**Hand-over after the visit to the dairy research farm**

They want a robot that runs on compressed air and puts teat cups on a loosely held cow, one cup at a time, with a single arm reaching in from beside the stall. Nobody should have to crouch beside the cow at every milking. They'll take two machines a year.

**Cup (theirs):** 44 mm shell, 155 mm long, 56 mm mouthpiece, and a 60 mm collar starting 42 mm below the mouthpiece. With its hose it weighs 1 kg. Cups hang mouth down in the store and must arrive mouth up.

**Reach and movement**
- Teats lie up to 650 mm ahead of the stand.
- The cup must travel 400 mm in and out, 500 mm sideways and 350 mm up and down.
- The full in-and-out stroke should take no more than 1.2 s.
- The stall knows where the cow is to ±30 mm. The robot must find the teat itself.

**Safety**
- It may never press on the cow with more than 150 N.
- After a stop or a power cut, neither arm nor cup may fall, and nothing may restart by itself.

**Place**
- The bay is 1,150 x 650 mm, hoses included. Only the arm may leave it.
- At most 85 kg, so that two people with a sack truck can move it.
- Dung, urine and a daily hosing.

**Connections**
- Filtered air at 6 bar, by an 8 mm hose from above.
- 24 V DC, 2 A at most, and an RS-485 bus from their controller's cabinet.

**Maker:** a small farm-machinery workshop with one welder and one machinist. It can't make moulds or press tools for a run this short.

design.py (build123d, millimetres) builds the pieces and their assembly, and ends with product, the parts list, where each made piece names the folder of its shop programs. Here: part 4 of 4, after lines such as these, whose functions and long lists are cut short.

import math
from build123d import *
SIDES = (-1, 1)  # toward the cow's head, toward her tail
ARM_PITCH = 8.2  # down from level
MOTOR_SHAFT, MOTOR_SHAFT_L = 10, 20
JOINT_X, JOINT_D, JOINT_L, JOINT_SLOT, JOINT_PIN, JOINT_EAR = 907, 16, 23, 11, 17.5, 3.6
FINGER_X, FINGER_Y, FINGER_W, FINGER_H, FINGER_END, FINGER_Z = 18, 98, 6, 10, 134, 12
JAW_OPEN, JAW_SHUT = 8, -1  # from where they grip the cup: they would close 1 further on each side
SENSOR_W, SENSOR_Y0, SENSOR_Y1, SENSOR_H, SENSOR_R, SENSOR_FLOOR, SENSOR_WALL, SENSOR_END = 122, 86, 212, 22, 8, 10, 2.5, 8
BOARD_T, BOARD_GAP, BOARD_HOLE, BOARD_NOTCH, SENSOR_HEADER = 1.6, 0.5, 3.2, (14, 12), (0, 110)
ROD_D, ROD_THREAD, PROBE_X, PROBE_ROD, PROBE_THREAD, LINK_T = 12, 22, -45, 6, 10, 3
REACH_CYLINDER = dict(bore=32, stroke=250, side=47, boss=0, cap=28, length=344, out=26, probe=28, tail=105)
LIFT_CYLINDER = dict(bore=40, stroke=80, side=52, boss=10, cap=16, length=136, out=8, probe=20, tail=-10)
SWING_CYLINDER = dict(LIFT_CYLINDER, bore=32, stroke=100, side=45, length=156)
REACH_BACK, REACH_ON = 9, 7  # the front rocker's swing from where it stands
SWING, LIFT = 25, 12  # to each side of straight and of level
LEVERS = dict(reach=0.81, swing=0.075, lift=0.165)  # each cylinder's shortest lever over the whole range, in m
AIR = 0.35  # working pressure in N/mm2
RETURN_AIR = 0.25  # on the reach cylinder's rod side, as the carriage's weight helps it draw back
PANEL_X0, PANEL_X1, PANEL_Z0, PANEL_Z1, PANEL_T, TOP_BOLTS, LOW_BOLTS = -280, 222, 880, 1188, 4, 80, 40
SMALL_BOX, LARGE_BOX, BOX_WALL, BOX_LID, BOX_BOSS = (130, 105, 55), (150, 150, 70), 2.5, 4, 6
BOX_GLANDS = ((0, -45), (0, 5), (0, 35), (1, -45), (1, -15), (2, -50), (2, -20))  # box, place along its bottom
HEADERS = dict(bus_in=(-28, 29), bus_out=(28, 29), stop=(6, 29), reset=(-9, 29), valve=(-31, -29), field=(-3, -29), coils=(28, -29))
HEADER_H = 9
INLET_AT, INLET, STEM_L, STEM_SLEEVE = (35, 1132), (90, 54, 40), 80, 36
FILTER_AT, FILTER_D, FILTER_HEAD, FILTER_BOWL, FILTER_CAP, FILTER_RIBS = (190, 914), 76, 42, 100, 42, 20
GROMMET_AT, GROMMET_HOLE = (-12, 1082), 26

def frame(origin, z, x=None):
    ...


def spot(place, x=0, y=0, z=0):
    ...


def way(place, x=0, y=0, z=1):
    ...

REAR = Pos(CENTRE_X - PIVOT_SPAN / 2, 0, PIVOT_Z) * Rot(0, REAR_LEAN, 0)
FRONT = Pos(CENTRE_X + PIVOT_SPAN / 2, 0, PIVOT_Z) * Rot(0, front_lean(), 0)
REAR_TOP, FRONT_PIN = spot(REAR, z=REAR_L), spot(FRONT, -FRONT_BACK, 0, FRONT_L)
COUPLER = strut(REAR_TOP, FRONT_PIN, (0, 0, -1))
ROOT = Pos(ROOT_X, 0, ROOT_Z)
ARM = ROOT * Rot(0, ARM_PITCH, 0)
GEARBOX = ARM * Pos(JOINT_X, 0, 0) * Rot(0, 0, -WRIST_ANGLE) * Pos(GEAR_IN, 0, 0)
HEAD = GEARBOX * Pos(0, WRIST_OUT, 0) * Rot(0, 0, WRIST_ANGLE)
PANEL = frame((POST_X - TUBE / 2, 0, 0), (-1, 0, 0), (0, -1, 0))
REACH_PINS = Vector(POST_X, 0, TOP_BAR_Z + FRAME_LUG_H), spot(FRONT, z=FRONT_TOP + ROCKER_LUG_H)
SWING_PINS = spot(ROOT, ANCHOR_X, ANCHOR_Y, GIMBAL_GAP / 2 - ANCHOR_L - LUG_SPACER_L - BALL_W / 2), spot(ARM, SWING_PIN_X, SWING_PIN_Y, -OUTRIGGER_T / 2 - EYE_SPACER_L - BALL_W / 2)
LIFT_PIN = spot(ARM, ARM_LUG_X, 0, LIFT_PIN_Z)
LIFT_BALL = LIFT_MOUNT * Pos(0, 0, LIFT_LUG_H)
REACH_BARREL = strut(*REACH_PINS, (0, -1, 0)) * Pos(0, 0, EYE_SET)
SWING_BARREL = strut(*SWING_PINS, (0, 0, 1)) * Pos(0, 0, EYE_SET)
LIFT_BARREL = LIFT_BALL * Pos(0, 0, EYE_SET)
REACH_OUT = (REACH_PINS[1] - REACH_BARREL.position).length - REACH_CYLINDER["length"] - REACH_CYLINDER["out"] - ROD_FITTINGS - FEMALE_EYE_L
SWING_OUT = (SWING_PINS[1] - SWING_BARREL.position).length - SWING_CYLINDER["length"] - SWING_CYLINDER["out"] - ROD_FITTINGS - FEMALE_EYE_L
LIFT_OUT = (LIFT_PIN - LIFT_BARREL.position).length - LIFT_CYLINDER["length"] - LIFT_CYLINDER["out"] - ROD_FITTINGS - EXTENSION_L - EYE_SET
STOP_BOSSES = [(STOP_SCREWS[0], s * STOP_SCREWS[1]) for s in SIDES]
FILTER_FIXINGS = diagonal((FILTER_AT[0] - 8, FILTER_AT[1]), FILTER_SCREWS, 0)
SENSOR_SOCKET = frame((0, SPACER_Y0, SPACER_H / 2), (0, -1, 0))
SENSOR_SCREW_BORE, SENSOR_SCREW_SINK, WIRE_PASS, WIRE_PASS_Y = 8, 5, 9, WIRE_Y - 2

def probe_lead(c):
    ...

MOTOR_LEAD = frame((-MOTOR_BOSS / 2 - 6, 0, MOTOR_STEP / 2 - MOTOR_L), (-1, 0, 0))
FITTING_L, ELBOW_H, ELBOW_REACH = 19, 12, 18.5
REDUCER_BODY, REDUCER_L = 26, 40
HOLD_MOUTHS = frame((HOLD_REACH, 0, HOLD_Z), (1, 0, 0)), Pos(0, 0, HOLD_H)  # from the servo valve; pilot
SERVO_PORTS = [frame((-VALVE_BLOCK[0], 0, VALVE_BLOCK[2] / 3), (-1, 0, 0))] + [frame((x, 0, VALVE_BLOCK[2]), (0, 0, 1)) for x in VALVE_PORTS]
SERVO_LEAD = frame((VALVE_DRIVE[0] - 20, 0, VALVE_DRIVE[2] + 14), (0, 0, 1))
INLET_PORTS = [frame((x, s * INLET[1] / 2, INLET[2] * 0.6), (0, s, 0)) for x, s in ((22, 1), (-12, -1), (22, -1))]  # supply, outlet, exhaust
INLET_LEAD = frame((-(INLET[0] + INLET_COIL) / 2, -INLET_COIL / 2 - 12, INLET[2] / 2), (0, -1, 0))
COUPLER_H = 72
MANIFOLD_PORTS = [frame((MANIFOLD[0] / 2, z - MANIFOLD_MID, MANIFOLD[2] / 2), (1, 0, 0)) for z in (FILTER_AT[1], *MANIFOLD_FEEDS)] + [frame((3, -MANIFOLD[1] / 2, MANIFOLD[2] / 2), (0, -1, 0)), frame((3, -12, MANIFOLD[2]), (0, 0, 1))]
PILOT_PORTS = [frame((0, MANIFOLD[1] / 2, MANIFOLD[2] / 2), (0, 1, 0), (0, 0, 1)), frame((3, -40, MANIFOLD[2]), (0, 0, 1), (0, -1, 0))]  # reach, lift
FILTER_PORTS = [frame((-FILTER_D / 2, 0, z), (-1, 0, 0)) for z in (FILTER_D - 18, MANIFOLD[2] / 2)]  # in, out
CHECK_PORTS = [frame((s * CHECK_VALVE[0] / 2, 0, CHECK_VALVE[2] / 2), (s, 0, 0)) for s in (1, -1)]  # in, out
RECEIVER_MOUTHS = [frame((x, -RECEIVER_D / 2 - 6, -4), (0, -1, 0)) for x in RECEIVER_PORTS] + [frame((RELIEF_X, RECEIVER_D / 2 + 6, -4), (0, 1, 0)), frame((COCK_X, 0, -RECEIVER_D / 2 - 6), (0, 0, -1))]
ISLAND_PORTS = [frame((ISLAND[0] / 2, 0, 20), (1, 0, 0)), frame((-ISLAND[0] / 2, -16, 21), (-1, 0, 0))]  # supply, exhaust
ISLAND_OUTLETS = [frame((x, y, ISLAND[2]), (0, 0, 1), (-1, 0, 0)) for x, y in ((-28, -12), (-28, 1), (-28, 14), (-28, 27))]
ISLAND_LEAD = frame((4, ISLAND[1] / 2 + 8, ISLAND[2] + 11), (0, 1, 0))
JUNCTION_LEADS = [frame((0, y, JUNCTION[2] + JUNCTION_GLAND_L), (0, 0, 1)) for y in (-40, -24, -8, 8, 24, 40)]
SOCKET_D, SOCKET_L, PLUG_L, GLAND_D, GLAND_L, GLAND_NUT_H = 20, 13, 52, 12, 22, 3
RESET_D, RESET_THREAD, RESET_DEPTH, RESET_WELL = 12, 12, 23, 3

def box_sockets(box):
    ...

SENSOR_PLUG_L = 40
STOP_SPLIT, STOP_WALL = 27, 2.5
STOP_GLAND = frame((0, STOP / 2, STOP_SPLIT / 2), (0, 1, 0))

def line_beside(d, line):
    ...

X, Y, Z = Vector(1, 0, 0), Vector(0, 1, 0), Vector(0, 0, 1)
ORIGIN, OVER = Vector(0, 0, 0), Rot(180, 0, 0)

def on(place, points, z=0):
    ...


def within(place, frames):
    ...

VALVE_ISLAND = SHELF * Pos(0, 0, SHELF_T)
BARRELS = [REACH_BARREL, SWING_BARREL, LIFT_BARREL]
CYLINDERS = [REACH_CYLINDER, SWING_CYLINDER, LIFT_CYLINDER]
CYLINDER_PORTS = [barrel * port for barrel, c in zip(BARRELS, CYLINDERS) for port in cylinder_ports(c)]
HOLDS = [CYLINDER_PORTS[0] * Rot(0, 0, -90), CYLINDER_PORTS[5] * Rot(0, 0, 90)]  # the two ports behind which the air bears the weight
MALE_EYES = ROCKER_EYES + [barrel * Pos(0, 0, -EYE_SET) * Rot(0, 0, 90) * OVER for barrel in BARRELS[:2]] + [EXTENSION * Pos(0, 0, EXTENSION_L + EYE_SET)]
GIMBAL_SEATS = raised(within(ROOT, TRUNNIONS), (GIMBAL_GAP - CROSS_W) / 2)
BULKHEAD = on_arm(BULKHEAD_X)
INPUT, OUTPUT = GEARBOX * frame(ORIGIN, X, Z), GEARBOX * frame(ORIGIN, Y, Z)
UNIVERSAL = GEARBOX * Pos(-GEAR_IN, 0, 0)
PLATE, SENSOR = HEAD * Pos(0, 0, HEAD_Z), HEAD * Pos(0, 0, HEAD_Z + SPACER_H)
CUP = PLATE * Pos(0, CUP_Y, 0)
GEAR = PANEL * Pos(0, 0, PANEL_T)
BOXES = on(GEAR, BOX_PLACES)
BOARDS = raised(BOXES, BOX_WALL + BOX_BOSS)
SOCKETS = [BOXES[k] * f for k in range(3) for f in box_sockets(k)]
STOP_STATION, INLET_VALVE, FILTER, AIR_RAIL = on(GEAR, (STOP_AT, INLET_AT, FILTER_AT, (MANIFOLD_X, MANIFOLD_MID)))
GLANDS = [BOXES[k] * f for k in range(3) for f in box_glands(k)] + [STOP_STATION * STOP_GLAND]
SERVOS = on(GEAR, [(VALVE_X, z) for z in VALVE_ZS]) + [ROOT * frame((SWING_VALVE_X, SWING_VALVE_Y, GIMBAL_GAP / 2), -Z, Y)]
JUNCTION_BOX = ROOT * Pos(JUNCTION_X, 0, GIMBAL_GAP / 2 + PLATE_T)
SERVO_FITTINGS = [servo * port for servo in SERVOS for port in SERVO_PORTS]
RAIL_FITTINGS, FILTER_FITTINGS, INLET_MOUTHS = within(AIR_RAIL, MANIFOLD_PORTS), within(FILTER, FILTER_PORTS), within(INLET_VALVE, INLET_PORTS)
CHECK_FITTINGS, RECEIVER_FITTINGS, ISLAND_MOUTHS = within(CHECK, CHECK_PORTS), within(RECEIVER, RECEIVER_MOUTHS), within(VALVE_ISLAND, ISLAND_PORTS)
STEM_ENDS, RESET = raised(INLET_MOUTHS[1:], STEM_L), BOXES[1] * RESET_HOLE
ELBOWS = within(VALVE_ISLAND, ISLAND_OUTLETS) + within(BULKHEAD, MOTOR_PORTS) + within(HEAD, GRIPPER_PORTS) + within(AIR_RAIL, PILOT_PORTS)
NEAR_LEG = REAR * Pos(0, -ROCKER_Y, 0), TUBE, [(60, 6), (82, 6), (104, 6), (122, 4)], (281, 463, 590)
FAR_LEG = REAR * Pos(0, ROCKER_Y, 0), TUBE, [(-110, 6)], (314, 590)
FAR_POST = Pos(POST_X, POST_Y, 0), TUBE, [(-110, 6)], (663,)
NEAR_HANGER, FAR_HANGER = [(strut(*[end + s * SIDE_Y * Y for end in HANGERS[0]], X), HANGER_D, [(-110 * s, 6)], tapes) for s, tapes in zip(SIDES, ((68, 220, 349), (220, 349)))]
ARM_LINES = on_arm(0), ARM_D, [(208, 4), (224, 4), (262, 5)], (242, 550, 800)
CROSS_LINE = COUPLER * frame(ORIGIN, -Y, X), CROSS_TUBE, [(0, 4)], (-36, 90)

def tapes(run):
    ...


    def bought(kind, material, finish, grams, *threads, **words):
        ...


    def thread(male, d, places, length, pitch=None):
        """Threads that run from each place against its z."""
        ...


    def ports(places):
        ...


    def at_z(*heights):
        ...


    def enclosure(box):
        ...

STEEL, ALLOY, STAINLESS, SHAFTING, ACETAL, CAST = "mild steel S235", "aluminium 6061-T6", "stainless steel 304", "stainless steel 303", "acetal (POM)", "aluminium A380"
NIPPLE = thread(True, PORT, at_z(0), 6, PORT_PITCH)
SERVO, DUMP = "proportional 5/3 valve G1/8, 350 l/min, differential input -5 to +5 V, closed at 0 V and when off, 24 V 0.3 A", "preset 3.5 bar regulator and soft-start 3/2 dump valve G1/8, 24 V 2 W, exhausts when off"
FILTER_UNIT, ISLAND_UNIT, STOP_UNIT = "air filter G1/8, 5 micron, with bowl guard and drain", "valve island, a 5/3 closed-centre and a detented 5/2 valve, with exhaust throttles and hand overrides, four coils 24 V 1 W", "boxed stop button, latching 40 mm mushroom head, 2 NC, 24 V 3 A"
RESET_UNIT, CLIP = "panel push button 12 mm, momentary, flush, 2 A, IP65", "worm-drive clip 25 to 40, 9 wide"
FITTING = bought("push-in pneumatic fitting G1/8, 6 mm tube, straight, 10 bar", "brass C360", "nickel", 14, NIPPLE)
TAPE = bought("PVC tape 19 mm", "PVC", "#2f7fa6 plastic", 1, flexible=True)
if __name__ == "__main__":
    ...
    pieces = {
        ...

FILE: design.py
        "Cup flange": bought("teat cup stop collar, 44 bore", ACETAL, "white plastic", 18, prop=True),
        "Twin hose": bought("figure-eight milk and pulse hose, 10 and 6 bore", "rubber NBR", "black rubber", 22, prop=True),
        "Grommet": bought("cable grommet 26, bore 20, for 4 mm", "rubber EPDM", "black rubber", 3),
        "Reach box": enclosure(0),
        "Swing box": enclosure(1),
        "Main box": enclosure(2),
        "Small box lid": bought("lid for die-cast box %d x %d" % SMALL_BOX[:2], CAST, "black paint", 110),
        "Main box lid": bought("lid for die-cast box %d x %d" % LARGE_BOX[:2], CAST, "black paint", 180),
        "Box screw": bought("sealing cap screw M4 x 8, O-ring under the head", STAINLESS, "stainless steel", 1.5, thread(True, 4, at_z(0), 8)),
        "Gland nut": bought("gland lock nut M12 x 1.5", "brass C360", "nickel", 2, thread(False, GLAND_D, at_z(GLAND_NUT_H), GLAND_NUT_H, 1.5)),
        "Socket": bought("sealed panel socket M20, 7 poles, 5 A, keyed, IP67", "zinc", "nickel", 16, thread(True, SOCKET_D, at_z(SOCKET_L), SOCKET_L, 1)),
        "Socket seal": bought("flat sealing washer 20 x 25 x 1", "rubber EPDM", "black rubber", 0.2),
        "Socket nut": bought("panel nut M20 x 1", "brass C360", "nickel", 3, thread(False, SOCKET_D, at_z(2.5), 2.5, 1)),
        "Plug": bought("sealed cable plug M20, 7 poles, 5 A, keyed, IP67", "zinc", "nickel", 36, thread(False, SOCKET_D, at_z(SOCKET_L), SOCKET_L - 4, 1)),
        "Reset body": bought(RESET_UNIT, STAINLESS, "stainless steel", 5, thread(True, RESET_D, at_z(0), RESET_THREAD, 0.75)),
        "Reset button": bought(RESET_UNIT, STAINLESS, "stainless steel", 0.8),
        "Reset nut": bought("panel nut M12 x 0.75", "brass C360", "nickel", 1.1, thread(False, RESET_D, at_z(GLAND_NUT_H), GLAND_NUT_H, 0.75)),
        "Stop base": bought(STOP_UNIT, "PC", "black plastic", 45, thread(False, GLAND_D, [STOP_GLAND], STOP_WALL, 1.5), thread(False, 4, [place * OVER for place in on(Pos(), STOP_BOSSES)], 9)),
        "Stop lid": bought(STOP_UNIT, "PC", "#d9c98f plastic", 40),
        "Stop button": bought(STOP_UNIT, "PC", "#c8283c plastic", 55),
        "Inlet valve": bought(DUMP, CAST, "white paint", 340, ports(INLET_PORTS)),
        "Inlet coil": bought(DUMP, "PA6-GF30", "black plastic", 60),
        "Air coupler": bought("quick air coupler G1/8 with 8 mm hose plug", "brass C360", "nickel", 110, NIPPLE),
        "Port stem": bought("port extension G1/8, male to female, 80 long", "brass C360", "brass", 70, NIPPLE, ports(at_z(STEM_L))),
        "Dump silencer": bought("sintered silencer G1/8", "sintered bronze", "bronze", 14, NIPPLE),
        "Filter head": bought(FILTER_UNIT, CAST, "aluminium", 320, ports(FILTER_PORTS), thread(False, 5, [Pos(x - FILTER_AT[0], 0) * OVER for x, _ in FILTER_FIXINGS], 10)),
        "Filter bowl": bought(FILTER_UNIT, "PC", "#0b7f8c plastic", 80),
        "Bowl guard": bought(FILTER_UNIT, CAST, "black paint", 70),
        "Filter cap": bought(FILTER_UNIT, "PC", "#c9d8da plastic", 45),
        "Manifold": bought("air manifold, five ports G1/8 and two M5", ALLOY, "aluminium", 180, ports(MANIFOLD_PORTS), thread(False, 5, PILOT_PORTS, 6)),
        "Servo valve": bought(SERVO, ALLOY, "aluminium", 130, ports(SERVO_PORTS)),
        "Servo drive": bought(SERVO, ALLOY, "black paint", 160),
        "Junction box": bought("sealed junction box, five glands M8 and one M10, IP67", "PA6-GF30", "black plastic", 110),
        "Check valve": bought("check valve block G1/8", ALLOY, "dark grey paint", 110, ports(CHECK_PORTS)),
        "Receiver": bought("air receiver 0.4 l, 10 bar, four ports G1/8", STEEL, "dark grey paint", 850, ports(RECEIVER_MOUTHS)),
        "Relief valve": bought("safety relief valve G1/8, set to 5 bar", "brass C360", "brass", 30, NIPPLE),
        "Drain cock": bought("hand drain cock G1/8", "brass C360", "brass", 20, NIPPLE),
        "Holding valve": bought("pilot-operated check valve G1/8, 6 mm tube, 4 mm pilot, hand release, 10 bar", "brass C360", "nickel", 40, NIPPLE),
        "Valve island": bought(ISLAND_UNIT, ALLOY, "aluminium", 330, ports(ISLAND_PORTS), thread(False, 5, ISLAND_OUTLETS, 6)),
        "Island valves": bought(ISLAND_UNIT, "PA6-GF30", "black plastic", 110),
        "Island silencer": bought("porous silencer G1/8, 40 x 85", "HDPE", "white plastic", 45, NIPPLE),
        "Cylinder fitting": FITTING,
        "Valve fitting": FITTING,
        "Reducing fitting": bought("push-in pneumatic fitting G1/8, 6 mm tube, with preset 2.5 bar regulator and free return, 10 bar", "brass C360", "nickel", 32, NIPPLE),
        "Supply fitting": FITTING,
        "Elbow": bought("push-in elbow M5, 4 mm tube, swivelling, 10 bar", "brass C360", "nickel", 5, thread(True, 5, at_z(0), 4)),
        "Hose tape": TAPE,
        "Cable tape": TAPE,
        "Hanger tape": TAPE,
        "Cross tape": TAPE,
        **{name: bought("cable tie 4.8 x 200", "PA6", f"{colour} plastic", 1, flexible=True) for name, colour in (("Arm tie", "#c9b8a8"), ("Post tie", "black"), ("Stay tie", "white"), ("Side tie", "white"))},
        "Post clip": bought(CLIP, STAINLESS, "stainless steel", 6, flexible=True),
        "Clip worm": bought(CLIP, STAINLESS, "stainless steel", 6),
    }

    def names(text):
        """Copies from a list such as "Leg 1-4, Hub, Pad 2": a name alone is its first copy."""
        copies = []
        for item in text.split(", "):
            name, _, numbers = item.rpartition(" ") if item[-1].isdigit() else (item, "", "1")
            first, _, last = numbers.partition("-")
            copies += [name] if name[0] == "@" else [f"{name}-{k}" for k in range(int(first), int(last or first) + 1)]
        return copies

    def joined(how, *pairs):
        """Each copy of the first list to each of the second."""
        return [[a, b, how] for first, second in pairs for a in names(first) for b in names(second)]

    def paired(how, *pairs):
        """The copies of two lists, one to one."""
        return [[a, b, how] for first, second in pairs for a, b in zip(names(first), names(second), strict=True)]

    bodies = {body: names(text) for body, text in {
        "frame": "Base rail 1-2",
        "front rocker": "Front leg 1-2, Rocker tie 2, Leg insert 5-6, Front top bar, Gusset 1-2, Bracket boss 1-2, Rocker lug 1-2, Rod end 5-8, Rod end nut 5-8, Rod eye ball 1, Eye spacer 3-4, Reach pin 2, Pin nut 2",
        "rear rocker": "Rear leg 1-2, Rocker tie 1, Leg insert 1-4, Upper bar, Saddle 1-2, Rod end 1-4, Rod end nut 1-4, Hose tape 1-3, Cable tape 1-2",
        "hanging frame": "Carrier, Corner block 1-4, Side tube 1-2, Cross tube, Lift bar, Rear hanger 1-2, Front hanger 1-2, Lift lug 1-2, Rod end ball 3-4, Rod end ball 7-8, Rod end ball 10, Pivot spacer 5-8, "
        "Pivot screw 1-4, Anchor post, Lug spacer 3, Anchor screw, Pillar, Jaw plate, Pillar screw 1-4, Dowel 1-4, Gimbal outer ring 1, Gimbal outer ring 3, Top eye ball, Lift pin 2, Pin nut 5, Servo valve 3, Servo drive 3, "
        "Valve screw 5-6, Valve fitting 6-8, Junction box, Junction screw 1-2, Hanger tape 1-5, Cross tape 1-2, Side tie 1-2",
        "gimbal": "Gimbal cross, Trunnion 1-4, Gimbal inner ring 1-4",
        "arm": "Arm tube, Arm flange, Arm lug 1-2, Outrigger, Flange screw 1-4, Bulkhead, Cheek 1-2, Cheek screw 1-4, Dowel 5-8, Gimbal outer ring 2, Gimbal outer ring 4, Vane motor, Motor screw 1-2, "
        "Elbow 5-6, Bush, Gearbox, Set screw, Key screw 1-2, Drift plug 1-4, Gear outer ring, End outer ring, Pivot outer ring 1-2, Gearbox lid, Lid screw 1-4, End cover, Cover screw 1-2, Nose cap, Shaft seal, Nose screw 1-4, Rod end ball 11, "
        "Rod eye ball 2, Eye spacer 5, Lug spacer 1-2, Swing pin, Lift pin, Pin nut 3-4, Arm tie 1-3",
        "drive shaft": "Drive shaft, Vane rotor, Coupling, Driving yoke, Spring pin 1-2",
        "joint cross": "Joint cross",
        "input shaft": "Input shaft, Driven yoke, Mitre gear 1, Gear inner ring, End inner ring, Spring pin 3-4",
        "head": "Base plate, Output shaft, Mitre gear 2, Pivot inner ring 1-2, Spring pin 5, Pivot block, Block pin, Stop pin, Block screw 1-2, Gripper body, Gripper screw 1-2, Elbow 7-8, Sensor spacer, Sensor plug, "
        "Sensor housing, Sensor screw 1-2, Window 1-2, Sensor board, Sensor board screw 1-2, Sensor lid, Sensor lid screw 1-4, Cup shell, Liner, Cup flange, Twin hose",
        "nose finger": "Nose finger, Jaw 1, Jaw pad 1, Jaw screw 1-2",
        "fork finger": "Fork finger, Jaw 2, Jaw pad 2, Jaw screw 3-4",
        "reach barrel": "Reach barrel, Reach transducer, Transducer screw 1-2, Rod end 9, Rod end nut 9, Holding valve 1, Cylinder fitting 1",
        "reach rod": "Reach rod, Reach wiper, Link plate 1, Rod nut 1, Wiper nut 1, Rod eye 1",
        "swing barrel": "Swing barrel, Swing transducer, Transducer screw 3-4, Rod end 10, Rod end nut 10, Cylinder fitting 2-3",
        "swing rod": "Swing rod, Swing wiper, Link plate 2, Rod nut 2, Wiper nut 2, Rod eye 2",
        "lift barrel": "Lift barrel, Lift transducer, Transducer screw 5-6, Top eye, Rod end nut 12, Cylinder fitting 4, Holding valve 2",
        "lift rod": "Lift rod, Lift wiper, Link plate 3, Rod nut 3, Wiper nut 3, Extension rod, Rod end 11, Rod end nut 11",
    }.items()}

    joins = [
        # Steel frames: MIG fillets
        *joined("weld", ("Base rail 1-2", "Base end 1-2"), ("Base rail 1", "Leg 1-2"), ("Base rail 2", "Leg 3-4"), ("Base end 1", "Leg 1, Leg 4"), ("Base end 2", "Leg 2-3")),
        *joined("weld", ("Riser end 1-2", "Riser side 1-2, Bearer 1-2"), ("Tray", "Riser side 1, Riser end 2"), ("Pedestal seat", "Bearer 1-2, Column"), ("Column", "Column flange")),
        *joined("weld", ("Long brace", "Short brace 1-2, Hub, End plate 1, End plate 4, Receiver pad 1"), ("Short brace 1", "Hub, End plate 2, Shelf, Receiver pad 2"), ("Short brace 2", "Hub, End plate 3")),
        *joined("weld", ("Near rail, Far rail", "Rear tie, Front tie"), ("Post 1-2", "Top bar, Low bar"), ("Top bar", "Frame lug 1-2, Panel boss 1-2"), ("Low bar", "Panel boss 3-4")),
        *paired("weld", ("Leg 1-4", "Foot boss 1-4"), ("Riser tie 1-2", "Riser side 1-2"), ("Riser tie 1-2", "Bearer 1-2"), ("Post 1-2", "Stay 1-2"), ("Post 1-2, Stay 1-2", "Pad 1-4")),
        # Rockers, hanging frame and arm: TIG
        *joined("weld", ("Rear leg 1-2", "Rocker tie 1"), ("Saddle 1-2", "Upper bar"), ("Front leg 1-2", "Rocker tie 2, Front top bar"), ("Front top bar", "Rocker lug 1-2")),
        *paired("weld", ("Rear leg 1-2, Rear leg 1-2, Front leg 1-2", "Leg insert 1-6"), ("Rear leg 1-2", "Saddle 1-2"), ("Front leg 1-2", "Gusset 1-2"), ("Gusset 1-2", "Bracket boss 1-2")),
        *joined("weld", ("Cross tube", "Corner block 1-2"), ("Lift bar", "Corner block 3-4, Lift lug 1-2"), ("Carrier", "Rear hanger 1-2, Front hanger 1-2, Anchor post")),
        *paired("weld", ("Side tube 1-2, Side tube 1-2", "Corner block 1-4"), ("Side tube 1-2, Side tube 1-2", "Rear hanger 1-2, Front hanger 1-2")),
        *joined("weld", ("Arm tube", "Arm flange, Arm lug 1-2, Outrigger")),
        *joined("press", ("Gimbal cross", "Trunnion 1-4"), ("Pillar", "Dowel 1-4"), ("Bulkhead", "Dowel 5-8"), ("Gearbox", "Gear outer ring, End outer ring, Pivot outer ring 1-2"), ("Nose cap", "Shaft seal")),
        *paired("press", ("Carrier, Cheek 1, Jaw plate, Cheek 2", "Gimbal outer ring 1-4"), ("Cup shell", "Cup flange")),
        *paired("press", ("Coupling, Drive shaft, Input shaft, Input shaft, Output shaft", "Spring pin 1-5"), ("Pivot block, Pivot block", "Block pin, Stop pin")),
        *joined("tie", ("Arm tube", "Arm tie 1-3"), ("Post 1", "Post tie"), ("Stay 1", "Stay tie 1-2"), ("Side tube 1", "Side tie 1-2")),
        *joined("clamp", ("Post 1", "Post clip")),
        *joined("glue", ("Sensor housing, Sensor lid", "Window 1-2"), ("Sensor housing", "Sensor lid"), ("Jaw 1", "Jaw pad 1"), ("Jaw 2", "Jaw pad 2")),
        *joined("glue", ("Cross tube", "Cross tape 1-2"), ("Rear leg 1", "Hose tape 1-3"), ("Rear leg 2", "Cable tape 1-2"), ("Post 2", "Cable tape 3"), ("Rear hanger 1", "Hanger tape 1-3"), ("Rear hanger 2", "Hanger tape 4-5")),
    ]

    def joint(name, kind, on_body, moves, at, axis, span=None):
        return {"name": name, "type": kind, "on": on_body, "moves": moves, "at": at, "axis": axis, **({"range": span} if span else {})}

    def stroke(out, c):
        return [-out, c["stroke"] - out]

    ARM_X, UP = way(ARM, 1, 0, 0), way(ARM)
    GEAR_X, GEAR_Y, HEAD_X, HEAD_Y = way(INPUT), way(OUTPUT), way(HEAD, 1, 0, 0), way(HEAD, 0, 1, 0)
    REACH_Z, SWING_Z, LIFT_Z = [way(barrel) for barrel in BARRELS]

    joints = [
        # The controller couples the ranges. The carrier noses down as it draws back, so behind -4 degrees the arm must rise to
        # pass over the front ties, and fully back it swings only 17 degrees between the front legs. At a stop the holding valves keep it there.
        joint("reach", "hinge", "frame", "front rocker", FRONT.position, Y, [-REACH_BACK, REACH_ON]),
        joint("rear pivot", "hinge", "frame", "rear rocker", REAR.position, Y),
        joint("upper pivot", "hinge", "front rocker", "hanging frame", FRONT_PIN, Y),
        joint("reach mount", "hinge", "frame", "reach barrel", REACH_PINS[0], Y),
        joint("reach stroke", "slide", "reach barrel", "reach rod", REACH_BARREL.position, REACH_Z, stroke(REACH_OUT, REACH_CYLINDER)),
        joint("swing", "hinge", "hanging frame", "gimbal", ROOT.position, Z, [-SWING, SWING]),
        joint("lift", "hinge", "gimbal", "arm", ROOT.position, -Y, [ARM_PITCH - LIFT, ARM_PITCH + LIFT]),
        joint("swing mount", "ball", "hanging frame", "swing barrel", SWING_PINS[0], SWING_Z),
        joint("swing stroke", "slide", "swing barrel", "swing rod", SWING_BARREL.position, SWING_Z, stroke(SWING_OUT, SWING_CYLINDER)),
        joint("lift mount", "ball", "arm", "lift rod", LIFT_PIN, LIFT_Z),
        joint("lift stroke", "slide", "lift rod", "lift barrel", LIFT_BARREL.position, -LIFT_Z, stroke(LIFT_OUT, LIFT_CYLINDER)),
        joint("wrist", "hinge", "arm", "head", GEARBOX.position, GEAR_Y, [-180, 0]),
        joint("bevel input", "hinge", "arm", "input shaft", GEARBOX.position, GEAR_X),
        joint("wrist motor", "hinge", "arm", "drive shaft", ROOT.position, ARM_X),
        joint("cardan", "hinge", "drive shaft", "joint cross", UNIVERSAL.position, UP),
        joint("grip", "hinge", "head", "nose finger", spot(HEAD, FINGER_X, FINGER_Y, FINGER_Z), -UP, [JAW_SHUT, JAW_OPEN]),
        joint("second finger", "hinge", "head", "fork finger", spot(HEAD, -FINGER_X, FINGER_Y, FINGER_Z), UP),
    ]
    stops = [{"joint": "wrist", "at": end, "between": ["Stop pin-1", "Nose cap-1"]} for end in (-180, 0)]
    loops = [
        {"between": ["rear rocker", "hanging frame"], "at": REAR_TOP, "axis": Y},
        {"between": ["front rocker", "reach rod"], "at": REACH_PINS[1], "axis": Y},
        {"between": ["arm", "swing rod"], "at": SWING_PINS[1], "axis": UP, "type": "ball"},
        {"between": ["hanging frame", "lift barrel"], "at": LIFT_BALL.position, "axis": LIFT_Z, "type": "ball"},
        {"between": ["input shaft", "joint cross"], "at": spot(UNIVERSAL, y=JOINT_D / 2 - 2), "axis": GEAR_Y},
        {"between": ["fork finger", "nose finger"], "at": spot(HEAD, 0, FINGER_Y, FINGER_Z), "axis": UP, "type": "slot", "along": HEAD_X},
    ]

    def air_drive(name, c, speed, rod_air=AIR):
        """The pull of a cylinder's rod side and the push of its full bore, each at its pressure, on its shortest lever."""
        pull, push = [round(air * math.pi * (c["bore"] ** 2 - rod**2) / 4 * LEVERS[name]) for air, rod in ((rod_air, ROD_D), (AIR, 0))]
        return {"joint": name, "by": names(f"{name.title()} barrel, {name.title()} rod"), "rated": pull, "peak": push, "speed": speed, "brake": False}

    drives = [  # reach and lift have no brake: a holding valve in the cylinder's port bears the weight
        air_drive("reach", REACH_CYLINDER, 18, RETURN_AIR),
        air_drive("swing", SWING_CYLINDER, 30),
        air_drive("lift", LIFT_CYLINDER, 30),
        # The universal joint gives 4 N m at both stops, where the head's weight pulls hardest, and 2 half way, where it hangs
        {"joint": "wrist", "by": names("Vane motor, Vane rotor"), "rated": 2.85, "peak": 2.85, "speed": 180, "brake": False},
        {"joint": "grip", "by": names("Gripper body, Nose finger"), "rated": 2.4, "peak": 2.4, "speed": 30, "brake": False},  # on each finger
    ]

    def put(text, *path, **words):
        """Copies that come to their place by these moves, counted from the place outward."""
        return {"put": names(text), **({"path": list(path)} if len(path) > 1 else {"from": path[0].normalized(), "travel": path[0].length} if path else {}), **words}

    def one_by_one(text, places, travel):
        return [put(f"{copy.rpartition('-')[0]} {copy.rpartition('-')[2]}", way(place) * travel) for copy, place in zip(names(text), places, strict=True)]

    def both_sides(name, first, travel):
        return [put(f"{name} {first + k}", s * Y * travel) for k, s in enumerate(SIDES)]

    def group(name, steps, *path, **words):
        return [{"group": name, "steps": steps}, put("@" + name, *path, **words)]

    def rod_end(k, travel=40):
        axis = way(MALE_EYES[k - 1])
        return group(f"rod end no. {k}.", [put(f"Rod end {k}, Rod end ball {k}"), put(f"Rod end nut {k}", -axis * 40)], axis * travel)

    def probe(k, body, wiper):
        axis, side = way(BARRELS[k - 1]), way(BARRELS[k - 1], -1, 0, 0)
        return [put(f"{body}, {wiper}", -axis * 12, side * 80), put(f"Transducer screw {2 * k - 1}-{2 * k}", side * 50), put(f"Wiper nut {k}", axis * 20)]

    def dressed(k, unit, fittings):
        axis = way(BARRELS[k - 1])
        return [put(unit), put(fittings, way(BARRELS[k - 1], 1, 0, 0) * 30), put(f"Link plate {k}", axis * 40), put(f"Rod nut {k}", axis * 40)]

    def servo(k):
        fittings = ("Valve fitting 1-2, Reducing fitting", "Valve fitting 3-5", "Valve fitting 6-8")[k - 1]
        steps = [put(f"Servo valve {k}, Servo drive {k}"), *one_by_one(fittings, SERVO_FITTINGS[3 * k - 3 : 3 * k], 30)]
        return [*group(f"valve no. {k}.", steps, way(SERVOS[k - 1]) * 120), put(f"Valve screw {2 * k - 1}-{2 * k}", way(SERVOS[k - 1]) * 70)]

    def control_box(k, name, lid):
        sockets = [n for n, socket in enumerate(SOCKETS, 1) if socket in within(BOXES[k], box_sockets(k))]
        glands = [n for n, (box, _) in enumerate(BOX_GLANDS, 1) if box == k]
        steps = [put(name), put(f"Gland {glands[0]}-{glands[-1]}", -Z * 30), put(f"Gland nut {glands[0]}-{glands[-1]}", Z * 8, -X * 80)]
        for n in sockets:
            out = way(SOCKETS[n - 1])
            steps += [*group(f"socket no. {n}.", [put(f"Socket {n}"), put(f"Socket seal {n}", out * 30)], -out * 18, -X * 80), put(f"Socket nut {n}", out * 30), put(f"Plug {n}", out * 30)]
        steps += [put(f"Axis board {k + 1}", -X * 90), put(f"Board screw {4 * k + 1}-{4 * k + 4}", -X * 90)]
        reset = [put("Reset body, Reset button", Y * 40), put("Reset nut", -Y * 22, -X * 80)] * (k == 1)
        return [*group(name.lower(), steps, -X * 120), put(f"Box screw {2 * k + 1}-{2 * k + 2}", -X * 120), *reset, put(lid, -X * 60), put(f"Box lid screw {4 * k + 1}-{4 * k + 4}", -X * 60)]

    def jaw(k, out):
        return [*group(f"jaw no. {k}.", [put(f"Jaw {k}"), put(f"Jaw pad {k}", -out * 30)], out * 40), put(f"Jaw screw {2 * k - 1}-{2 * k}", out * 40)]

    def lower_pivots(first, clear):
        nuts = [put(f"Pivot nut {first + k}", -s * Y * 30, clear, Z * 900) for k, s in enumerate(SIDES)]
        return [put(f"Pivot spacer {first}-{first + 1}", clear, Z * 900), *both_sides("Pivot bolt", first, 110), *nuts]

    def upper_pivots(first):
        return [put(f"Pivot spacer {first + 4}-{first + 5}", Z * 100), *both_sides("Pivot screw", first, 110)]

    base = [put("Base rail 1-2"), put("Base end 1-2", Z * 60), put("Leg 1-4", -Z * 60), put("Foot boss 1-4", -Z * 120)]
    feet = [step for k in range(1, 5) for step in group(f"foot no. {k}.", [put(f"Foot stud {k}, Foot pad {k}"), put(f"Foot nut {k}", Z * 60)], -Z * 50)]
    riser = [put("Riser end 1-2"), put("Riser side 1-2", Z * 60), put("Bearer 1-2", Z * 60), put("Riser tie 1-2", Z * 30), put("Tray", Z * 60), put("Pedestal seat", Z * 30), put("Column", Z * 30), put("Column flange", Z * 30)]
    brace = [put("Long brace"), put("Short brace 1-2", Z * 60), put("Receiver pad 1-2", -Z * 30), put("End plate 1-4", Z * 60), put("Hub", -Z * 30), put("Shelf", Z * 30)]
    platform = [put("Near rail, Far rail"), put("Rear tie, Front tie", Z * 70)]
    receiver = [put("Receiver"), put("Supply fitting 11-12", -Y * 30), put("Relief valve", Y * 30), put("Drain cock", -Z * 30)]
    check_valve = [put("Check valve"), *one_by_one("Supply fitting 9-10", CHECK_FITTINGS, 30)]
    island = [put("Valve island, Island valves"), put("Supply fitting 13", X * 30), put("Elbow 1-4", Z * 40), put("Island silencer", -X * 30)]
    fixed_frame = [put("Top bar"), put("Post 1-2", X * 50), put("Low bar", -Z * 700), put("Stay 1-2", X * 420), put("Pad 1-4", -Z * 30), put("Frame lug 1-2", Z * 80), put("Panel boss 1-4", -X * 50)]
    rear_rocker = [
        put("Rocker tie 1"), *both_sides("Rear leg", 1, 40), put("Leg insert 1-2", -way(REAR) * 40), put("Leg insert 3-4", way(REAR) * 40), put("Saddle 1-2", way(REAR, -1, 0, 0) * 30), put("Upper bar", way(REAR, -1, 0, 0) * 50),
        *[step for k in range(1, 5) for step in rod_end(k)],
    ]
    front_rocker = [
        put("Rocker tie 2"), *both_sides("Front leg", 1, 40), put("Front top bar", way(FRONT) * 50), put("Leg insert 5-6", -way(FRONT) * 40), put("Gusset 1-2", way(FRONT, -1, 0, 0) * 30),
        put("Bracket boss 1-2", way(FRONT, -1, 0, 0) * 30), put("Rocker lug 1-2", way(FRONT) * 50), *[step for k in range(5, 9) for step in rod_end(k)],
    ]
    hanging_frame = [
        put("Side tube 1-2"), put("Corner block 1-4", way(COUPLER, -1, 0, 0) * 60), put("Cross tube, Lift bar", Z * 60), put("Lift lug 1-2", LIFT_Z * 60), put("Rear hanger 1-2, Front hanger 1-2", -Z * 560), put("Carrier", -Z * 30),
        put("Anchor post", -Z * 30),
    ]
    motor = [put("Vane motor, Vane rotor"), put("Elbow 5-6", UP * 30)]
    shaft = [put("Drive shaft"), put("Coupling", -ARM_X * 40), put("Spring pin 1", UP * 60), put("Bush", ARM_X * 40)]
    tube = [put("Arm tube"), put("Arm flange", -ARM_X * 20), put("Arm lug 1-2", UP * 90), put("Outrigger", Y * 30)]

    gearbox = [
        put("Gearbox"), put("Driving yoke, Joint cross, Driven yoke", UP * 50), put("Gear inner ring, Gear outer ring", GEAR_X * 70), put("Mitre gear 2", UP * 50), put("Pivot inner ring 1, Pivot outer ring 1", GEAR_Y * 40),
        put("Output shaft", GEAR_Y * 60), put("Pivot inner ring 2, Pivot outer ring 2", GEAR_Y * 60), put("Spring pin 5", UP * 50), put("Mitre gear 1", -GEAR_Y * 4.5 - GEAR_X * 0.8, UP * 50),
        put("End inner ring, End outer ring", GEAR_X * 30), put("Input shaft", GEAR_X * 100), put("Spring pin 3-4", UP * 50), *group("nose", [put("Nose cap"), put("Shaft seal", GEAR_Y * 20)], GEAR_Y * 50),
        put("Nose screw 1-4", GEAR_Y * 60), put("End cover", GEAR_X * 30), put("Cover screw 1-2", GEAR_X * 30), put("Drift plug 1-4", -UP * 30),
    ]
    cross = [put("Gimbal cross"), *one_by_one("Trunnion 1-4", GIMBAL_SEATS, 30)]
    arm = [  # built upright on the gearbox; the motor goes in last, and comes out again with its two screws
        *group("gearbox", gearbox), *group("shaft", shaft, -ARM_X * 90), put("Spring pin 2", UP * 50), put("Gearbox lid", UP * 30), put("Lid screw 1-4", UP * 30),
        *group("tube", tube, -ARM_X * 800), put("Key screw 1", UP * 30), put("Key screw 2", -UP * 30), put("Set screw", -Y * 30),
        *group("bulkhead", [put("Bulkhead"), put("Dowel 5-6", -Y * 20), put("Dowel 7-8", Y * 20)], -ARM_X * 40), put("Flange screw 1-4", ARM_X * 90),
        *group("near cheek", [put("Cheek 1"), put("Gimbal inner ring 2, Gimbal outer ring 2", Y * 20)], -Y * 40), put("Cheek screw 1-2", -Y * 40), *group("cross", cross, Y * 120),
        *group("far cheek", [put("Cheek 2"), put("Gimbal inner ring 4, Gimbal outer ring 4", -Y * 20)], Y * 40), put("Cheek screw 3-4", Y * 40),
        *group("motor", motor, -ARM_X * (MOTOR_SHAFT_L + 1), UP * 100), put("Motor screw 1-2", ARM_X * 110),
    ]
    top_eye = group("top eye", [put("Top eye, Top eye ball"), put("Rod end nut 12", LIFT_Z * 40)], -LIFT_Z * 40)
    lift_cylinder = [*dressed(3, "Lift barrel, Lift rod", "Cylinder fitting 4, Holding valve 2"), *probe(3, "Lift transducer", "Lift wiper"), *top_eye, put("Extension rod", LIFT_Z * 30), *rod_end(11)]
    swing_cylinder = [*dressed(2, "Swing barrel, Swing rod", "Cylinder fitting 2-3"), *probe(2, "Swing transducer", "Swing wiper"), put("Rod eye 2, Rod eye ball 2", SWING_Z * 30), *rod_end(10)]
    reach_cylinder = [*dressed(1, "Reach barrel, Reach rod", "Holding valve 1, Cylinder fitting 1"), put("Rod eye 1, Rod eye ball 1", REACH_Z * 30), *rod_end(9)]
    carriage = [
        *group("hanging frame", hanging_frame), put("Gimbal inner ring 1, Gimbal outer ring 1", -Z * 20), *group("pillar", [put("Pillar"), put("Dowel 1-2", -Z * 20), put("Dowel 3-4", Z * 20)], -Z * 30),
        put("Pillar screw 3-4", Z * 40), *servo(3), put("Junction box", Z * 40), put("Junction screw 1-2", Z * 50), *group("arm", arm, -Z * 200),
        *group("jaw plate", [put("Jaw plate"), put("Gimbal inner ring 3, Gimbal outer ring 3", Z * 20)], -Z * 80), put("Pillar screw 1-2", -Z * 60),
        *group("swing cylinder", swing_cylinder, -Z * 120), put("Lug spacer 3", Y * 50), put("Anchor screw", -Z * 60), put("Eye spacer 5", ARM_X * 40), put("Swing pin", UP * 110), put("Pin nut 3", -UP * 50),
        *group("lift cylinder", lift_cylinder, X * 200), put("Lug spacer 1-2", ARM_X * 50), put("Lift pin 1-2", -Y * 90), put("Pin nut 4-5", Y * 40),
    ]
    panel = [
        put("Panel"), put("Grommet", -X * 30), *control_box(0, "Reach box", "Small box lid 1"), *control_box(1, "Swing box", "Small box lid 2"), *control_box(2, "Main box", "Main box lid"),
        *group("stop", [put("Stop base, Stop lid, Stop button"), put("Gland 8", Z * 30)], -X * 120), put("Stop screw 1-2", X * 30),
        *group("inlet", [put("Inlet valve, Inlet coil"), *one_by_one("Air coupler, Port stem 1-2, Supply fitting 8, Dump silencer", INLET_MOUTHS + STEM_ENDS, 30)], -X * 120), put("Inlet screw 1-2", -X * 120),
        *group("filter", [put("Filter head, Filter bowl, Bowl guard, Filter cap"), put("Supply fitting 6-7", Y * 30)], -X * 120), put("Filter screw 1-2", X * 30),
        *group("manifold", [put("Manifold"), *one_by_one("Supply fitting 1-5, Elbow 9-10", RAIL_FITTINGS + ELBOWS[8:], 30)], -X * 120), put("Manifold screw 1-2", -X * 120), *servo(1), *servo(2),
    ]
    head = [
        put("Base plate"), *group("block", [put("Pivot block"), put("Stop pin", -GEAR_Y * 20)], -UP * 30), put("Block screw 1-2", UP * 30), *group("gripper", [put("Gripper body, Nose finger, Fork finger"), put("Elbow 7-8", -UP * 30)], -UP * 50), put("Gripper screw 1-2", UP * 30),
        *jaw(1, HEAD_X), *jaw(2, -HEAD_X), *group("spacer", [put("Sensor spacer"), put("Sensor plug", -HEAD_Y * 30)], UP * 30),
        *group("housing", [put("Sensor housing"), put("Window 1-2", UP * 30)], UP * 30), put("Sensor screw 1-2", UP * 70), put("Sensor board", UP * 30), put("Sensor board screw 1-2", UP * 30), put("Sensor lid", UP * 30),
        put("Sensor lid screw 1-4", UP * 30),
    ]
    cup = [put("Cup shell"), put("Cup flange", -UP * 110), put("Liner", in_place="threaded"), put("Twin hose", -UP * 30)]
    jaws_open = {copy: HEAD_X * 9 * s for s, body in zip(SIDES, ("fork finger", "nose finger")) for copy in bodies[body]}

    order = [
        *group("base", base), *feet, *group("riser", riser, Z * 60), put("Riser bolt 1-8", Z * 70), put("Riser nut 1-8", -Z * 50), *group("check valve", check_valve, Z * 80), put("Check screw 1-2", Z * 80),
        *group("brace", [*group("cross brace", brace), *group("receiver", receiver, -Z * 30), put("Receiver screw 1-2", -Z * 50)], Z * 60), put("Hub bolt 1-4", Z * 70),
        *group("platform", platform, Z * 80), put("Brace bolt 1-4", -Y * 70), put("Brace bolt 5-8", Y * 70), *group("island", island, Z * 40), put("Island screw 1-2", Z * 70),
        *group("front rocker", front_rocker, Z * 120), *lower_pivots(3, X * 45), *group("carriage", carriage, -ARM_X * 1200), *upper_pivots(3), *group("rear rocker", rear_rocker, Z * 950), *lower_pivots(1, -X * 45), *upper_pivots(1),
        *group("fixed frame", fixed_frame, Z * 900), put("Pad bolt 1-8", -Z * 40), put("Pad nut 1-4", Z * 15, -Y * 80), put("Pad nut 5-8", Z * 15, Y * 80),
        *group("reach cylinder", reach_cylinder, Z * 100), put("Eye spacer 1-4", Z * 60), put("Reach pin 1-2", -Y * 80), put("Pin nut 1-2", Y * 60), *probe(1, "Reach transducer", "Reach wiper"),
        *group("panel", panel, -X * 150), put("Panel bolt 1-4", -X * 150),
        *group("head", head, GEAR_Y * 60), put("Block pin", GEAR_X * 50), *group("cup", cup, HEAD_Y * 120, aside=jaws_open),
        put("Hose tape 1-3, Cable tape 1-3, Hanger tape 1-5, Cross tape 1-2", in_place="wound"), put("Arm tie 1-3, Post tie, Stay tie 1-2, Side tie 1-2", in_place="tied"), put("Post clip", in_place="opened"), put("Clip worm", -Y * 30),
    ]

    def line(d, finish, *stations):
        """A hose or cable through stations: a body, a point and, unless it runs on smoothly, a heading."""
        points = [Vector(station[1]) for station in stations]
        smooth = lambda k: (points[k + 1] - points[k]).normalized() + (points[k] - points[k - 1]).normalized()
        return {"d": d, "finish": finish, "through": [[s[0], points[k], (Vector(s[2]) if len(s) > 2 else smooth(k)).normalized()] for k, s in enumerate(stations)]}

    def out_of(body, place, z=FITTING_L):
        return body, spot(place, z=z), way(place)

    def into(body, place, z=FITTING_L):
        return body, spot(place, z=z), -way(place)

    def via(body, *points):
        return [(body, point) for point in points]

    def behind(*points):
        """Stations behind the rear panel, in its own sizes."""
        return via("frame", *[spot(GEAR, *point) for point in points])

    def taped(body, run, k, onward=1, count=None):
        """Where line k of a tube passes under its tapes."""
        return [(body, spot(place, *line_beside(run[1], run[2][k])), way(place) * onward) for place in tapes(run)[::onward][:count]]

    def header(box, name):
        return BOARDS[box] * Pos(*HEADERS[name], BOARD_T + HEADER_H)

    def cores(box, entry, depth, name):
        """The cores from a gland or socket to their plug on the board."""
        return line(3, "grey plastic", into("frame", entry, -depth), into("frame", header(box, name), 0))

    def from_gland(k):
        return out_of("frame", GLANDS[k], -8), out_of("frame", GLANDS[k], GLAND_L)

    BLUE, WHITE, BLACK, HANGING = "#1c86b4 plastic", "white plastic", "black rubber", "hanging frame"
    MOUTHS = [elbow * frame((ELBOW_REACH, 0, ELBOW_H), X) for elbow in ELBOWS]
    PORTS = within(JUNCTION_BOX, JUNCTION_LEADS)
    LEADS = within(SERVOS[0], [SERVO_LEAD]) + within(SERVOS[1], [SERVO_LEAD]) + within(SERVOS[2], [SERVO_LEAD])
    PROBES = [barrel * probe_lead(c) for barrel, c in zip(BARRELS, CYLINDERS)]
    GROMMET = PANEL * Pos(*GROMMET_AT, PANEL_T / 2)
    REACH_HOLD, LIFT_HOLD = [within(hold, HOLD_MOUTHS) for hold in HOLDS]

    def head_line(k, over, end):
        """From the valve island, in a loop past the near hanger, to the arm."""
        start = out_of("frame", MOUTHS[k], 0)
        loop = via("frame", (314, -84 + 6 * k, 422), (216, -90 + 6 * k, 462), (166, -100 + 6 * k, 558)) + via(HANGING, (215, -135, 668 + 5 * k))
        return line(4, BLUE, start, *loop, (HANGING, (335, -151, 663 + 5 * k), X), (HANGING, (402, -152, 655 + 5 * k)), *over, end)

    # Air: 6 bar from the dairy's filtered main at the coupler, 3.5 bar behind the regulator and soft-start dump valve, then fine filter and manifold.
    # The manifold feeds the three servo valves, the pilots of the two holding valves and, past a check valve and the receiver, the island.
    # The reach cylinder's rod side gets 2.5 bar, by the reducing fitting in its valve's port, which limits the force on the cow as the arm draws back.
    # At a stop the servo valves and the wrist's valve close, the manifold is dumped, and the holding valves shut in the air that bears reach and lift.
    # The jaws stay as they are, open or shut. The drain cock vents receiver and island; each holding valve's button lets its axis down.
    # Supply, from the controller's cabinet to the main box's lower plug, and from box to box with the RS-485 bus:
    #   24 V, fused at 2 A in the cabinet; on each axis board it feeds, through a 200 mA fuse, a 5 V 0.1 A rail for controller, potentiometers and bus driver,
    #   and through a 100 mA fuse of its own the teat sensor (24 V 0.06 A);
    #   24 V 1.2 A valve rail, taken from it on the swing board through a 1.5 A fuse, the stop button's first contact and a relay, and shared by the bus cable.
    #   Either contact of the stop button drops the relay, only the reset button picks it up again, and every board reads the rail.
    #   Each board passes the rail on to its own valve (0.3 A) and coils (0.1 A each at most) only while it answers the bus; 45 ms of silence cuts them off.
    # Reach board: reach valve, reach potentiometer, dump valve's coil. Main board: lift valve, the wrist's two coils, the jaws' two coils.
    # Swing board: stop and reset buttons and, by the 15-core cable and junction box, swing valve, swing and lift potentiometers (with a return core
    #   of their own), the wrist's end switches and the teat sensor. The lift's position reaches its valve over the bus.
    # The three boards are alike, so some of their headers stay empty. A cable's cores are drawn as one line
    cables = [
        line(8, WHITE, out_of("frame", INLET_MOUTHS[0], COUPLER_H), out_of("frame", INLET_MOUTHS[0], COUPLER_H + 110)),
        line(6, BLUE, out_of("frame", STEM_ENDS[0]), *behind((30, 960, 42), (70, 920, 56)), into("frame", FILTER_FITTINGS[0])),
        line(6, BLUE, out_of("frame", FILTER_FITTINGS[1]), into("frame", RAIL_FITTINGS[0])),
        line(6, BLUE, out_of("frame", RAIL_FITTINGS[1]), into("frame", SERVO_FITTINGS[0])),
        line(6, BLUE, out_of("frame", RAIL_FITTINGS[2]), into("frame", SERVO_FITTINGS[3])),
        line(6, BLUE, out_of("frame", RAIL_FITTINGS[3]), *via("frame", (8, -40, 780), (30, -150, 620), (34, -190, 440), (40, -138, 330), (110, -135, 270), (400, -140, 263), (640, -150, 258), (690, -185, 232)), into("frame", CHECK_FITTINGS[0])),
        line(6, BLUE, out_of("frame", CHECK_FITTINGS[1]), *via("frame", (480, -220, 258), (363, -238, 266), (176, -250, 286), (110, -246, 299)), into("frame", RECEIVER_FITTINGS[0])),
        line(6, BLUE, out_of("frame", RECEIVER_FITTINGS[1]), *via("frame", (600, -240, 292), (640, -205, 272), (655, -130, 295), (610, -70, 378)), into("frame", ISLAND_MOUTHS[0])),
        line(6, BLUE, out_of("frame", SERVO_FITTINGS[1]), *behind((90, 1025, 78), (20, 1055, 75)), ("frame", spot(GROMMET, 4, 3), X), *via("frame", (60, -12, 1105)), into("reach barrel", REACH_HOLD[0], 0)),
        line(4, BLUE, out_of("frame", MOUTHS[8], 0), *behind((-14, 1052, 52), (-18, 1074, 40)), ("frame", spot(GROMMET, -6, -3), X), *via("frame", (75, -10, 1085), (92, -85, 1150), (76, -102, 1205)), into("reach barrel", REACH_HOLD[1], 0)),
        line(6, BLUE, out_of("frame", SERVO_FITTINGS[2], REDUCER_L), *behind((105, 1020, 106), (15, 1048, 84)), ("frame", spot(GROMMET, 0, -4), X), *via("frame", (110, -70, 1126), (240, -90, 1172)), into("reach barrel", CYLINDER_PORTS[1])),
        line(6, WHITE, out_of("frame", SERVO_FITTINGS[5]), *via("frame", (-84, -190, 940), (-92, -260, 805), (-126, -262, 650), (-75, -245, 575), (-4, -200, 550)), *via("rear rocker", (112, -155, 556)), *taped("rear rocker", NEAR_LEG, 0),
             *via("rear rocker", (282, -125, 978)), *via(HANGING, (312, -70, 925), (380, -35, 905), (440, -10, 1015)), into("lift barrel", CYLINDER_PORTS[4])),
        line(6, WHITE, out_of("frame", SERVO_FITTINGS[4]), *via("frame", (-94, -160, 935), (-108, -230, 800), (-134, -220, 660), (-90, -200, 580), (-4, -180, 545)), *via("rear rocker", (102, -148, 548)), *taped("rear rocker", NEAR_LEG, 1),
             *via("rear rocker", (270, -124, 962)), *via(HANGING, (305, -88, 880), (375, -80, 835), (480, -82, 905)), into("lift barrel", LIFT_HOLD[0], 0)),
        line(4, WHITE, out_of("frame", MOUTHS[9], 0), *via("frame", (-45, -20, 840), (-118, -108, 770), (-170, -102, 690), (-158, -102, 600), (-60, -132, 538)), *via("rear rocker", (80, -137, 550)), *taped("rear rocker", NEAR_LEG, 3),
             *via("rear rocker", (254, -128, 964)), *via(HANGING, (292, -70, 880), (370, -40, 845), (450, -8, 910)), into("lift barrel", LIFT_HOLD[1], 0)),
        line(6, WHITE, out_of("frame", RAIL_FITTINGS[4]), *via("frame", (-80, -20, 905), (-125, -110, 777), (-178, -110, 691), (-165, -110, 596), (-64, -140, 531)), *via("rear rocker", (90, -141, 540)), *taped("rear rocker", NEAR_LEG, 2),
             *via(HANGING, (295, -125, 1020)), *taped(HANGING, NEAR_HANGER, 0, -1), *via(HANGING, (329, -122, 650), (304, -106, 624), (284, -123, 597), (310, -143, 581)), into(HANGING, SERVO_FITTINGS[6])),
        line(6, WHITE, out_of(HANGING, SERVO_FITTINGS[7]), *via(HANGING, (350, -60, 502), (378, 0, 494), (396, 62, 540), (404, 72, 630), (480, 85, 660)), into("swing barrel", CYLINDER_PORTS[3])),
        line(6, WHITE, out_of(HANGING, SERVO_FITTINGS[8]), *via(HANGING, (345, -40, 510), (366, 20, 502), (390, 61, 547), (396, 69, 629), (412, 104, 643)), into("swing barrel", CYLINDER_PORTS[2])),
        head_line(0, via(HANGING, (485, -150, 636), (530, -105, 612)), into("arm", MOUTHS[4], 0)),
        head_line(1, via(HANGING, (495, -150, 642), (542, -98, 616)), into("arm", MOUTHS[5], 0)),
        *[head_line(2 + k, [*via(HANGING, (428, -105, 668 + 5 * k), (458, -20, 666 + 5 * k)), *via("arm", spot(ARM, 78, -14, 90 + 6 * k), spot(ARM, 130, -34 - 5 * k, 44), spot(ARM, 190, -26 - 5 * k, 26)), *taped("arm", ARM_LINES, k), *via("arm", spot(ARM, 845, -14 - 5 * k, 31), spot(ARM, 890, -14 - 5 * k, 40), spot(GEARBOX, 20, 40, 62 + 5 * k)),
                            *via("head", spot(HEAD, 74 + 5 * k, 52, 4))], into("head", MOUTHS[6 + k], 0)) for k in range(2)],
        line(6, BLACK, out_of("frame", SOCKETS[4], PLUG_L), *behind((-60, 750, 30)), ("frame", spot(GEAR, -110, 690, 10), Y)),
        line(6, BLACK, out_of("frame", SOCKETS[3], PLUG_L), *behind((-100, 1200, 30), (-160, 1262, 30)), into("frame", SOCKETS[1], PLUG_L)),
        line(6, BLACK, out_of("frame", SOCKETS[2], PLUG_L), *behind((-130, 1245, 42), (0, 1272, 50), (130, 1272, 42)), into("frame", SOCKETS[0], PLUG_L)),
        line(4, BLACK, *from_gland(0), *behind((95, 1028, 40), (20, 1045, 44)), into("frame", INLET_VALVE * INLET_LEAD, 0)),
        line(4, BLACK, *from_gland(1), *behind((158, 1029, 47), (60, 1040, 62)), ("frame", spot(GROMMET, -5, 3), X), *via("frame", (70, 40, 1120), (60, 85, 1200), (-60, 85, 1230), (-84, 65, 1229)), into("reach barrel", PROBES[0], 0)),
        line(4, BLACK, *from_gland(2), *behind((197, 1032, 41), (212, 1027, 82), (196, 1008, 87)), into("frame", LEADS[0], 0)),
        line(5, BLACK, *from_gland(3), into("frame", GLANDS[7], GLAND_L), into("frame", GLANDS[7], -8)),
        line(6, BLACK, *from_gland(4), *behind((-194, 960, 28), (-195, 860, 10)), *taped("frame", FAR_POST, 0, -1), *via("frame", (45, 195, 580), (100, 175, 548)), *taped("rear rocker", FAR_LEG, 0),
             *via(HANGING, (295, 135, 1015)), *taped(HANGING, FAR_HANGER, 0, -1), *via(HANGING, (332, 80, 720)), into(HANGING, PORTS[5], 0)),
        line(5, BLACK, *from_gland(5), *via("frame", (-10, 150, 760), (20, 140, 560), (40, 120, 400), (140, 70, 378), (300, 30, 382), (400, 25, 410)), into("frame", VALVE_ISLAND * ISLAND_LEAD, 0)),
        line(5, BLACK, *from_gland(6), *behind((-60, 790, 40), (60, 800, 75), (140, 900, 100), (185, 950, 92)), into("frame", LEADS[1], 0)),
        line(4, BLACK, out_of(HANGING, PORTS[0], 0), *via(HANGING, (315, -45, 660), (296, -40, 600), (306, -20, 518)), into(HANGING, LEADS[2], 0)),
        line(4, BLACK, out_of(HANGING, PORTS[4], 0), *via(HANGING, (315, 40, 662), (296, 90, 600), (322, 135, 525)), into("swing barrel", PROBES[1], 0)),
        line(4, BLACK, out_of(HANGING, PORTS[3], 0), *via(HANGING, (345, 50, 800), (322, 105, 1030), (303, 75, 1088)), *taped(HANGING, CROSS_LINE, 0), *via(HANGING, (306, -118, 1090), (350, -112, 1062), (500, -70, 1075), (575, -30, 1098)), into("lift barrel", PROBES[2], 0)),
        line(4, BLACK, out_of(HANGING, PORTS[2], 0), *via(HANGING, (370, -4, 672), (460, 0, 655)), into("arm", BULKHEAD * MOTOR_LEAD, 0)),
        line(5, BLACK, out_of(HANGING, PORTS[1], 0), *via(HANGING, (370, -35, 675), (470, -55, 635)), *via("arm", spot(ARM, 135, -48, 25)), *taped("arm", ARM_LINES, 2),
             *via("arm", spot(ARM, 880, -42, 10), spot(GEARBOX, 5, -35, 40)), *via("head", spot(HEAD, 0, -35, 52)), into("head", PLATE * SENSOR_SOCKET, SENSOR_PLUG_L)),
        *[line(0.9, "grey plastic", into("head", PLATE * Pos(x, 0, 0) * SENSOR_SOCKET, -5), *[("head", spot(SENSOR, x, WIRE_PASS_Y - 1, z), UP) for z in (0, SENSOR_FLOOR - 3)],
               ("head", spot(SENSOR, x, SENSOR_HEADER[1] - 3, SENSOR_FLOOR + 2 * BOARD_T), HEAD_Y)) for x in range(-2, 3)],
        *[cores(box, GLANDS[k], 8, name) for k, (box, name) in enumerate(((0, "coils"), (0, "field"), (0, "valve"), (1, "stop"), (1, "field"), (2, "coils"), (2, "valve")))],
        cores(1, GLANDS[4], 8, "valve"),
        cores(1, RESET, RESET_DEPTH, "reset"),
        *[cores(box, SOCKETS[k], 12, name) for k, (box, name) in enumerate(((0, "bus_in"), (1, "bus_in"), (1, "bus_out"), (2, "bus_out"), (2, "bus_in")))],
    ]

    show = [  # reach, swing, lift, wrist, grip, seconds
        (3, 14, 3, -175, 0, 1.3),  # to the store, where the cups hang mouth down
        (-5, -4, 12, -175, 0, 0.9),
        (-5, -16, 12, -2, 0, 1.1),  # the cup is righted
        (5, -8, 0, -2, 0, 1.1),  # under the teat
        (5, -8, 7, -2, 0, 0.5),  # lifted on
        (5, -8, 7, -2, JAW_OPEN, 0.3),
        (0, 0, 0, 0, 0, 0.9),
    ]

    product = {
        "name": "Servo-pneumatic teat cup robot",
        "yearly": 2,
        "pieces": pieces,
        "bodies": bodies,
        "joins": joins,
        "joints": joints,
        "stops": stops,
        "loops": loops,
        "couples": [{"follows": "bevel input", "drive": "wrist", "ratio": 1, "between": ["Mitre gear-1", "Mitre gear-2"]}],
        "drives": drives,
        "tools": [{"on": "Base plate-1", "at": CUP.position, "payload_kg": 1}],
        "cables": cables,
        "order": order,
        "show": [{"move": dict(zip(("reach", "swing", "lift", "wrist", "grip"), pose)), "seconds": seconds} for *pose, seconds in show],
        "spec": {"grams": 70000, "volts": 24},
    }
